**Kick-off: right-angle vacuum hose adapter, 24/40 cone**

Synthetic chemists need a simple way to connect a flask, trap or condenser to a vacuum pump or nitrogen line. They use it to dry solids, strip solvent and keep reactions under inert gas. We want a right-angle hose adapter with a 24/40 cone. Flow is controlled elsewhere. Plan on 3,000 a year, at a middle price: labs reorder it often, but it must not look or feel cheap.

**It must fit**
- Standard taper 24/40 sockets to ASTM E676: 24 mm at the wide end, 1 in 10 on the diameter, 40 mm long.
- Rubber vacuum hose, 8 mm bore and 16 mm outside, pushed on by hand.
- A size 24 joint clip.

**Targets**
- Full vacuum inside; nitrogen up to 50 mbar above atmosphere with the clip on.
- Clear passage of at least 4 mm throughout.
- No more than 65 mm above the socket's mouth and 45 mm from the joint's axis, because hoods are crowded.
- At most 30 g, so that small flasks stay upright.
- The hose leaves level or up to 10° downward, and can be aimed any way round the joint.
- Hose forces: 45 N pushing on, 90 N pulling off wet, 10 N of drag across the end in use. People will hold whatever is nearest.
- Vapours of water, ethanol, acetone and dichloromethane; washing with bleach; dry-ice cooling at −78 °C; autoclaving at 121 °C and dry heat at 180 °C.
- Users must see condensation inside.

**Means**

We are a laboratory-ware maker with plastics and metal machining, flame and lathe glasswork, ovens, grinding, printing and assembly. Moulders, rubber firms, sheet-metal shops and stockists of tube, bar and fittings supply the rest.

## Design

## What the hose and the vacuum do to it

- **Vacuum** acts on the 24 mm circle: 452 mm² × 0.1 MPa = 45 N, drawing the cone into its socket.
- **Nitrogen** at 50 mbar pushes it out with 452 × 0.005 = 2.3 N. The adapter weighs about 0.27 N, so the clip is needed.
- **The hose** is the severe case. Pulling it off takes 90 N, at a distance from whatever the user holds.

I work to 7 MPa tension for lasting loads on glass. Handled glass breaks at roughly 35 to 50 MPa.

## A clear material that survives dichloromethane and 180 °C

| Material | Verdict |
|---|---|
| Polypropylene | Swells in dichloromethane and melts below 180 °C |
| PTFE | Resists the solvents, but is opaque and creeps when wedged in a taper |
| Soda-lime glass | Clear and resistant, but expands nearly three times as much as borosilicate, so sudden heat stresses it more |
| Borosilicate glass 3.3 | Meets all of these needs; chosen |

Using one glass throughout lets the parts fuse without expansion mismatch.

## Turning the hose through a right angle

| Layout | At the brief's limits | Result |
|---|---|---|
| Straight connector, hose does the turning | Barbs end about 57 mm above the socket. The 8 mm left is only half the hose's width | Cannot fit |
| Straight arm fused to the side of the body | Reaches 11.25 + 5 + 22.5 = 39 mm. Takes the pull almost in line, about 1.8 MPa in the arm | Chosen: stronger in pull, though its critical seal is off-centre, so the two tubes cannot turn together in the flame |
| Separate screwed hose connector | Replaceable if broken | Adds a thread and a seal that must survive solvent and heat |
| Central neck, then a bend | 55 mm above the socket, 36 mm reach | Fits, but the pull worked out below rules it out |

A central neck would put the fused seal on the axis, where both tubes can turn together in the flame. Its price is a bending load on the neck whenever the body is held. The side arm avoids that load, and I pay for it with more handwork at the seal.

## A cone that centres, locks and can be ground

The socket fixes the cone: 20 to 24 mm over 40 mm. The half angle is arctan 0.05 = 2.86°, so the joint holds itself once friction exceeds 0.05. It can still be twisted to aim the hose.

Below the ground band, a 1 mm lip slopes in at 45° to 18 mm and leads the cone into the socket. Above the band, the glass steps in to a 22.5 mm body. The cone stands 0.75 mm proud of it on each side. With the lip below, this lets the grinding wheel run out at both ends. The clip bears on the same shoulder.

The body is 22.5 × 2 mm joint tube at stock size. About 16 mm of it stays straight below the arm, for fingers and for the grinding chuck. A 3 mm wall through body, dome and cone would add about 11 g and break the 30 g limit. The cone's bore follows its outside, from 16 to 20.4 mm, leaving a wall of about 1.9 mm at the bottom and 1.8 mm at the top. Liquid in the body runs back through this funnel.

All pressure walls are round. At the shoulder, vacuum gives about 0.1 × 12 / 1.8 = 0.7 MPa of compression.

## The arm: straight into the side

The hose tube is 10 mm outside with a 2 mm wall. On a central neck, bent on a 12.5 mm centre-line radius, the hose's line of pull would pass 16 mm from the neck's weakest section whenever the body is held:

- Section modulus: π(10⁴ − 6⁴) / (32 × 10) = 85 mm³.
- Stress at 90 N: 90 × 16 / 85 = 17 MPa, and an estimated 26 MPa at the seal.
- A solid 10 mm rod would still see 15 MPa.

More wall cannot solve this. Nor can a rule to pinch the tube just behind the barbs, because people hold whatever is nearest.

So the hose tube is fused straight into the side of a longer body. Its axis is 30 mm above the cone, clear of the 16 mm that fingers and grinding chuck hold. With the body held, 90 N now gives:

- **In the arm:** 90 / 50 = 1.8 MPa.
- **In the body,** even if it is held only at the cone: the section modulus is π(22.5⁴ − 18.5⁴) / (32 × 22.5) = 607 mm³, so 90 × 30 / 607 = 4.4 MPa.
- **In the wall round the arm,** taken as a flat ring 4.25 mm wide and held at both edges: 90 / (10π) × 4.25 / 2 = 6.1 N·mm on each millimetre, so 6 × 6.1 / 2² = 9 MPa.

The last figure is a rough estimate. It is above my 7 MPa for lasting loads, but it lasts only while the hose is pulled, and it is about a quarter of the 35 MPa at which handled glass begins to break. The 10 N drag tilts the arm and loads the same ring unevenly, with at most 10 × 27.5 / (π × 5²) = 3.5 N on each millimetre against 2.9 N in the pull, so 9 × 3.5 / 2.9 = 11 MPa. That load can last, so it misses my 7 MPa. The wall across this whole ring must grow from 2 to 2.8 mm, for 11 × (2 / 2.8)² = 5.6 MPa and about 0.4 g more; this isn't in the model yet. The peak at this off-centre seal must still pass pull, push and drag tests before release.

The seal is blended with a 3 mm radius outside and 2 mm inside, which gathers the wall to between 2.4 and 3.2 mm.

The arm stands at 94° to the neckless body, which points the hose 4° downward so that it hangs away without a kink.

## Four barbs for an 8 mm hose

The tip is 8 mm outside, equal to the hose's bore, with a rounded rim so that the hose starts easily. Four rounded crests follow at 5 mm pitch: 9.1, 9.6, 10.0 and 10.3 mm. They stretch the rubber by 14 to 29% in steps. Each has a long ramp facing the tip and a steeper back, 1.1 mm long, facing the body.

The bore is 5 mm at the tip and widens inward, so the forming pin can leave by the tip. This is the narrowest place in the gas path.

## Making 3,000 a year from two tubes

Moulds would not pay at this number, and a rigid core could not leave the body, which is wider inside than its mouth.

| Blank | Material | Process | What it asks of the shape |
|---|---|---|---|
| Cone and body | Borosilicate glass 3.3 tube, 22.5 × 2 mm | Rolled and closed to a dome on the glass lathe; cone ground last | Round sections, near-constant glass area, 0.2 mm grinding stock a side, run-out at both ends |
| Hose tube | Borosilicate glass 3.3 tube, 10 × 2 mm | Barbs rolled hot over a 5 mm pin | Shallow rounded barbs, no bore under 5 mm |
| Fused adapter | The same glass | Side seal flamed by hand in a jig; annealed at 560 °C | Like walls at the seal, no thick lumps |

Only the tube is bought. The user supplies hose, grease and clip.

**Order of work**
1. Cut both tubes.
2. Form the cone, lip and dome.
3. Roll the barbs and fire-polish the tip.
4. Blow a hole in the body's side and fuse the hose tube to it, in a jig that sets its height and droop.
5. Anneal, and inspect under polarised light.
6. Grind and gauge the cone, holding the body.
7. Wash, vacuum-test and pack.

Grinding comes last so that no flame touches the finished taper.

## Check against the brief

| Target | Verdict |
|---|---|
| 24/40 socket | Met in nominal size: 20 to 24 mm over 40 mm; E676's tolerances must still go on the drawing |
| 8 mm hose | Sizes suit it; grip and sealing to be tested |
| Size 24 clip, 50 mbar | 2.3 N to hold on a shallow shoulder, 0.75 mm high over 5 mm of length; to be tested |
| Full vacuum | Strength met: about 0.7 MPa compression, and some 2.5 times that at the arm's hole, against the 7 MPa I allow even in tension; sealing at the cone and hose to be tested |
| Passage of 4 mm | Met: 5 mm at the tip |
| 65 mm high, 45 mm reach | Met: 50 and 39 mm |
| 30 g | Met: 28 g |
| Hose level to 10° down, any direction | Met: 4° down; the cone turns in its socket |
| 90 N pull, in the barbs | About 2.6 MPa mean even if all of it crossed the slimmest groove; local peak estimated at 7 MPa, to be tested |
| 90 N pull, body held | 1.8 MPa in the arm, estimated 9 MPa at the seal for a moment; to be tested |
| 45 N push, body held | 45 / 50 = 0.9 MPa in the arm, estimated 5 MPa at the seal; to be tested |
| 10 N drag | 10 × 27.5 / 85 = 3.2 MPa at the arm's root; **missed** at the seal, where an estimated 11 MPa is above my 7 MPa for a lasting load; the wall there must grow to 2.8 mm, then be tested |
| Solvents, bleach, −78 to 180 °C | Met by the bare glass, which serves to about 500 °C and isn't weakened by cold alone |
| Visible condensation | Met above the joint; the ground band is frosted until greased |
| Middle price | Not costed: the hand-made seal must be timed and priced at 3,000 a year. Whether it looks or feels cheap is to be judged on samples |

**A weak spot I don't accept**
- A dry, stuck hose can need far more than 90 N. At 200 N the seal sees an estimated 9 × 200 / 90 = 20 MPa, and scratched glass there may snap and cut the hand. Such a hose must still be slit. This stays open: the 2.8 mm wall would cut the stress to about 10 MPa, but a harder pull could still snap it, so the buyer must be asked whether a warning marked on the adapter is enough.

**Weak spots still open with the buyer**
- Liquid that condenses in the drooping arm runs toward the hose. Will a trap always protect the pump?
- A sideways tug can swing the adapter round in a greased joint. Must the clip also stop it turning?
- Stood on its lip, it tips at about 7° toward the arm, so it should be laid down. Do labs need it to stand?

design.py (build123d, millimetres) builds the pieces and their assembly, and ends with product, the parts list, where each made piece names the folder of its shop programs. Its other words: bodies: what moves as one, the first standing still; order: each copy with the way it comes from, and how far; yearly: how many are made in a year; spec: the ratings, loads, sizes and flows of such a product.

FILE: design.py
from math import sqrt

from build123d import *


GLASS = "borosilicate glass 3.3"

# Ground, frosted standard taper 24/40 (ASTM E676, NS 24/40): 1 in 10 on the diameter
CONE_D = 24
CONE_LENGTH = 40
TAPER = 1 / 10
LIP = 1  # clear 45° lead-in under the ground band
RIM_RADIUS = 0.4  # both mouths are fire-polished
MOUTH_BORE = 16
SHOULDER_BORE = 20.4  # the cone keeps the tube's area of glass, so its wall thins as it widens

# Body: joint tube at its stock size; it flares into the cone below and closes as a half sphere above
BODY_D = 22.5
BODY_WALL = 2
BODY_LENGTH = 39  # 16 of it stays straight below the arm, for fingers and the grinding chuck
FLARE_D = 23.2
FLARE_LENGTH = 5
FLARE_BLEND = 20
SHOULDER_HEIGHT = 0.8  # a size 24 joint clip bears here
BLEND = 2  # at the shoulder, the throat and inside the seal
BORE_BLEND = 4  # inside the shoulder

# Hose tube, fused straight into the body's side, so that the hose's pull has no neck to bend
TUBE_D = 10
TUBE_WALL = 2  # heavy wall, for the hose's pull and drag
SEAL_BLEND = 3  # glass is gathered here, where the hose loads the body's wall most
ARM_RISE = 30  # from the cone to the arm
ARM_ANGLE = 94  # a nominal right angle; the arm droops a little
ARM_ROOT = 1.4  # into the body's wall, where the two melt together
THROAT_LENGTH = 7.5  # from the body to the first groove

# Barbs for vacuum hose of 8 mm bore, from the body outward; the rounded crests are 1.1 to 1.3 times that bore
BARBS = [(9.4, 10.5), (9.2, 10.2), (8.8, 9.8), (8.3, 9.2)]  # groove and crest diameters before rounding
BARB_PITCH = 5
BARB_BACK = 1.1  # from a groove to its crest
CREST_RADIUS = 2
GROOVE_RADIUS = 0.8
THROAT_BORE = 5.5
TIP_D = 8
TIP_BORE = 5

CONE_END_D = CONE_D - TAPER * CONE_LENGTH
BODY_BORE = BODY_D - 2 * BODY_WALL
TUBE_BORE = TUBE_D - 2 * TUBE_WALL
CONE_TOP = LIP + CONE_LENGTH
DOME_Z = CONE_TOP + BODY_LENGTH
BARBED_LENGTH = len(BARBS) * BARB_PITCH
ARM_LENGTH = THROAT_LENGTH + BARBED_LENGTH
ARM = Plane(Pos(X=BODY_D / 2, Z=CONE_TOP + ARM_RISE) * Rot(Y=ARM_ANGLE))  # on the body's surface; z runs to the tip
# Where the seal's edges pass beside the arm's axis, along the arm
SEAL_OUTSIDE = (sqrt(BODY_D**2 - TUBE_D**2) - BODY_D) / 2
SEAL_INSIDE = (sqrt(BODY_BORE**2 - TUBE_BORE**2) - BODY_D) / 2

# Half sections as (radius, height, corner radius)
CONE = [(CONE_END_D / 2, LIP, 0), (CONE_D / 2, CONE_TOP, 0)]
BODY_OUTSIDE = [
    (CONE_END_D / 2 - LIP, 0, RIM_RADIUS),
    *CONE,
    (FLARE_D / 2, CONE_TOP + SHOULDER_HEIGHT, BLEND),
    (BODY_D / 2, CONE_TOP + FLARE_LENGTH, FLARE_BLEND),
    (BODY_D / 2, DOME_Z, 0),
]
BODY_INSIDE = [
    (MOUTH_BORE / 2, 0, RIM_RADIUS),
    (SHOULDER_BORE / 2, CONE_TOP - SHOULDER_HEIGHT, BORE_BLEND),
    (BODY_BORE / 2, CONE_TOP + FLARE_LENGTH / 2, BORE_BLEND),
    (BODY_BORE / 2, DOME_Z, 0),
]
ARM_OUTSIDE = [(TUBE_D / 2, -ARM_ROOT, 0), (TUBE_D / 2, THROAT_LENGTH - BARB_BACK, BLEND)]
for i, (groove_d, crest_d) in enumerate(BARBS):
    groove_z = THROAT_LENGTH + i * BARB_PITCH
    ARM_OUTSIDE += [(groove_d / 2, groove_z, GROOVE_RADIUS), (crest_d / 2, groove_z + BARB_BACK, CREST_RADIUS)]
ARM_OUTSIDE += [(TIP_D / 2, ARM_LENGTH, RIM_RADIUS)]
ARM_INSIDE = [
    (TUBE_BORE / 2, -BODY_D / 2, 0),
    (TUBE_BORE / 2, THROAT_LENGTH / 2, 0),
    (THROAT_BORE / 2, THROAT_LENGTH, BLEND),
    (TIP_BORE / 2, ARM_LENGTH, 0),
]


def points(section):
    return [(r, z) for r, z, _ in section]


def round_corners(sketch, section):
    for r, z, radius in section:
        if radius:
            fillet(sketch.vertices().sort_by_distance((r, z))[0], radius)


def on_arm(length):
    """The point on the arm's axis so far from the body."""
    return [round(v, 3) for v in ARM.origin + ARM.z_dir * length]


def round_edge(adapter, r, length, radius):
    """Round the edge that passes so far beside the arm's axis and so far from the body."""
    point = tuple(ARM.origin + ARM.z_dir * length + ARM.y_dir * r)
    fillet(adapter.edges().sort_by_distance(point)[0], radius)


def make_adapter():
    with BuildPart() as adapter:
        # Cone, body and dome
        with BuildSketch(Plane.YZ) as body:
            with BuildLine():
                wall = Polyline(points(BODY_INSIDE[::-1] + BODY_OUTSIDE))
                crown = Line((0, DOME_Z + BODY_D / 2), (0, DOME_Z + BODY_BORE / 2))
                RadiusArc(wall @ 1, crown @ 0, -BODY_D / 2)
                RadiusArc(crown @ 1, wall @ 0, BODY_BORE / 2)
            make_face()
            round_corners(body, BODY_INSIDE + BODY_OUTSIDE)
        revolve(axis=Axis.Z)

        # Barbed arm, blended into the body's side
        with BuildSketch(Plane(ARM.origin, x_dir=ARM.x_dir, z_dir=-ARM.y_dir)) as arm:
            with BuildLine():
                Polyline(points(ARM_OUTSIDE) + [(0, ARM_LENGTH), (0, -ARM_ROOT)], close=True)
            make_face()
            round_corners(arm, ARM_OUTSIDE)
        revolve(axis=Axis(ARM.origin, ARM.z_dir))
        round_edge(adapter, TUBE_D / 2, SEAL_OUTSIDE, SEAL_BLEND)

        # Bore, from the body to the tip
        with BuildSketch(Plane(ARM.origin, x_dir=ARM.x_dir, z_dir=-ARM.y_dir)) as bore:
            with BuildLine():
                Polyline(points(ARM_INSIDE) + [(0, ARM_LENGTH), (0, -BODY_D / 2)], close=True)
            make_face()
            round_corners(bore, ARM_INSIDE)
        revolve(axis=Axis(ARM.origin, ARM.z_dir), mode=Mode.SUBTRACT)
        round_edge(adapter, TUBE_BORE / 2, SEAL_INSIDE, BLEND)
        round_edge(adapter, TIP_BORE / 2, ARM_LENGTH, RIM_RADIUS)
    return adapter.part


if __name__ == "__main__":
    assembly = Compound(children=[
        Location((0, 0, 0)) * make_adapter(),  # Adapter-1
    ])

HOSE = "rubber vacuum hose 8 x 16"
SOCKET = "NS 24/40 socket"
CLIP = "joint clip 24"
ON_SHOULDER = [0, 0, CONE_TOP + SHOULDER_HEIGHT]
ON_BODY = [0, 0, CONE_TOP + ARM_RISE / 2]  # the straight part below the arm
ON_BARBS = on_arm(ARM_LENGTH - BARBED_LENGTH / 2)

product = {
    "name": "90° vacuum hose adapter, 24/40 cone",
    "yearly": 3000,
    "pieces": {"Adapter": {"folder": "adapter", "material": GLASS, "finish": "clear"}},  # the ground cone is frosted
    "bodies": {"adapter": ["Adapter-1"]},
    # A socket holds it in use; on its own lip it stands, but tips at about 7° toward the arm
    "order": [{"put": ["Adapter-1"]}],
    "spec": {
        "size": [51, 24, 91],
        "grams": 28,
        "mates": [["Adapter-1", "NS 24/40 cone"]],
        "wetted": ["Adapter-1"],
        "meets": ["water", "ethanol", "acetone", "dichloromethane", "bleach", "autoclave"],
        "range_c": [-80, 200],  # the bare glass; hose, grease and clip bear less
        "bar": -1,  # full vacuum
        "flows": [{"of": "air", "bar": -1, "in": [0, 0, LIP], "out": on_arm(ARM_LENGTH - 1), "bore": TIP_BORE}],
        "loads": [
            {"in": "Adapter-1", "bar": -1},
            {"on": "Adapter-1", "newtons": 45, "way": [-1, 0, 0], "at": ON_BARBS},  # the hose is pushed on
            {"on": "Adapter-1", "newtons": 90, "way": [1, 0, 0], "at": ON_BARBS},  # it is pulled off wet
            {"on": "Adapter-1", "newtons": 10, "way": [0, 1, 0], "at": on_arm(ARM_LENGTH)},  # it drags sideways
        ],
        "acts": [
            {"act": "lift", "grip": "Adapter-1", "at": ON_BODY, "from": 0, "to": 100,
             "by": ["weight"], "curve": [[0, 0], [1, 0.27], [100, 0.27]], "source": "worked"},
            {"act": "hose on barb", "mate": HOSE, "hold": "Adapter-1", "hold_at": ON_BODY, "at": ON_BARBS, "from": 0, "to": BARBED_LENGTH,
             "by": ["wet hose stretched over the crests"], "curve": [[0, 0], [5, 9], [10, 19], [15, 31], [20, 45]], "source": "estimated"},
            {"act": "ground joint", "mate": SOCKET, "grip": "Adapter-1", "at": ON_BODY, "from": 0, "to": CONE_LENGTH,
             "by": ["taper", "grease"], "curve": [[0, -0.27], [38, -0.27], [39.5, 2], [40, 8]], "source": "estimated"},
            {"act": "twist to spread the grease", "mate": SOCKET, "grip": "Adapter-1", "at": ON_BODY, "from": 0, "to": 90,
             "by": ["grease"], "curve": [[0, 0], [3, 150], [15, 100], [90, 80]], "source": "estimated"},
            {"act": "joint clip on", "mate": CLIP, "hold": "Adapter-1", "at": ON_SHOULDER, "from": 0, "to": 20,
             "by": ["the clip's rings spreading"], "curve": [[0, 0], [8, 0], [12, 15], [17, -3], [20, 0]], "source": "estimated"},
            {"act": "joint clip off", "mate": CLIP, "hold": "Adapter-1", "at": ON_SHOULDER, "from": 20, "to": 0,
             "by": ["the clip's rings spreading"], "curve": [[20, 0], [16, 15], [11, -3], [8, 0], [0, 0]], "source": "estimated"},
            {"act": "ground joint out", "mate": SOCKET, "grip": "Adapter-1", "at": ON_BODY, "from": CONE_LENGTH, "to": 0,
             "by": ["taper", "grease"], "curve": [[40, 0], [39.8, 15], [38, 1], [35, 0.27], [0, 0.27]], "source": "estimated"},
            # A dry, stuck hose is slit, since forcing it can snap the arm off at the seal
            {"act": "hose off barb", "mate": HOSE, "hold": "Adapter-1", "hold_at": ON_BODY, "at": ON_BARBS, "from": BARBED_LENGTH, "to": 0,
             "by": ["hose sunk behind the crests"], "curve": [[20, 0], [19.5, 90], [15, 60], [10, 36], [5, 16], [0, 0]], "source": "estimated"},
        ],
    },
}
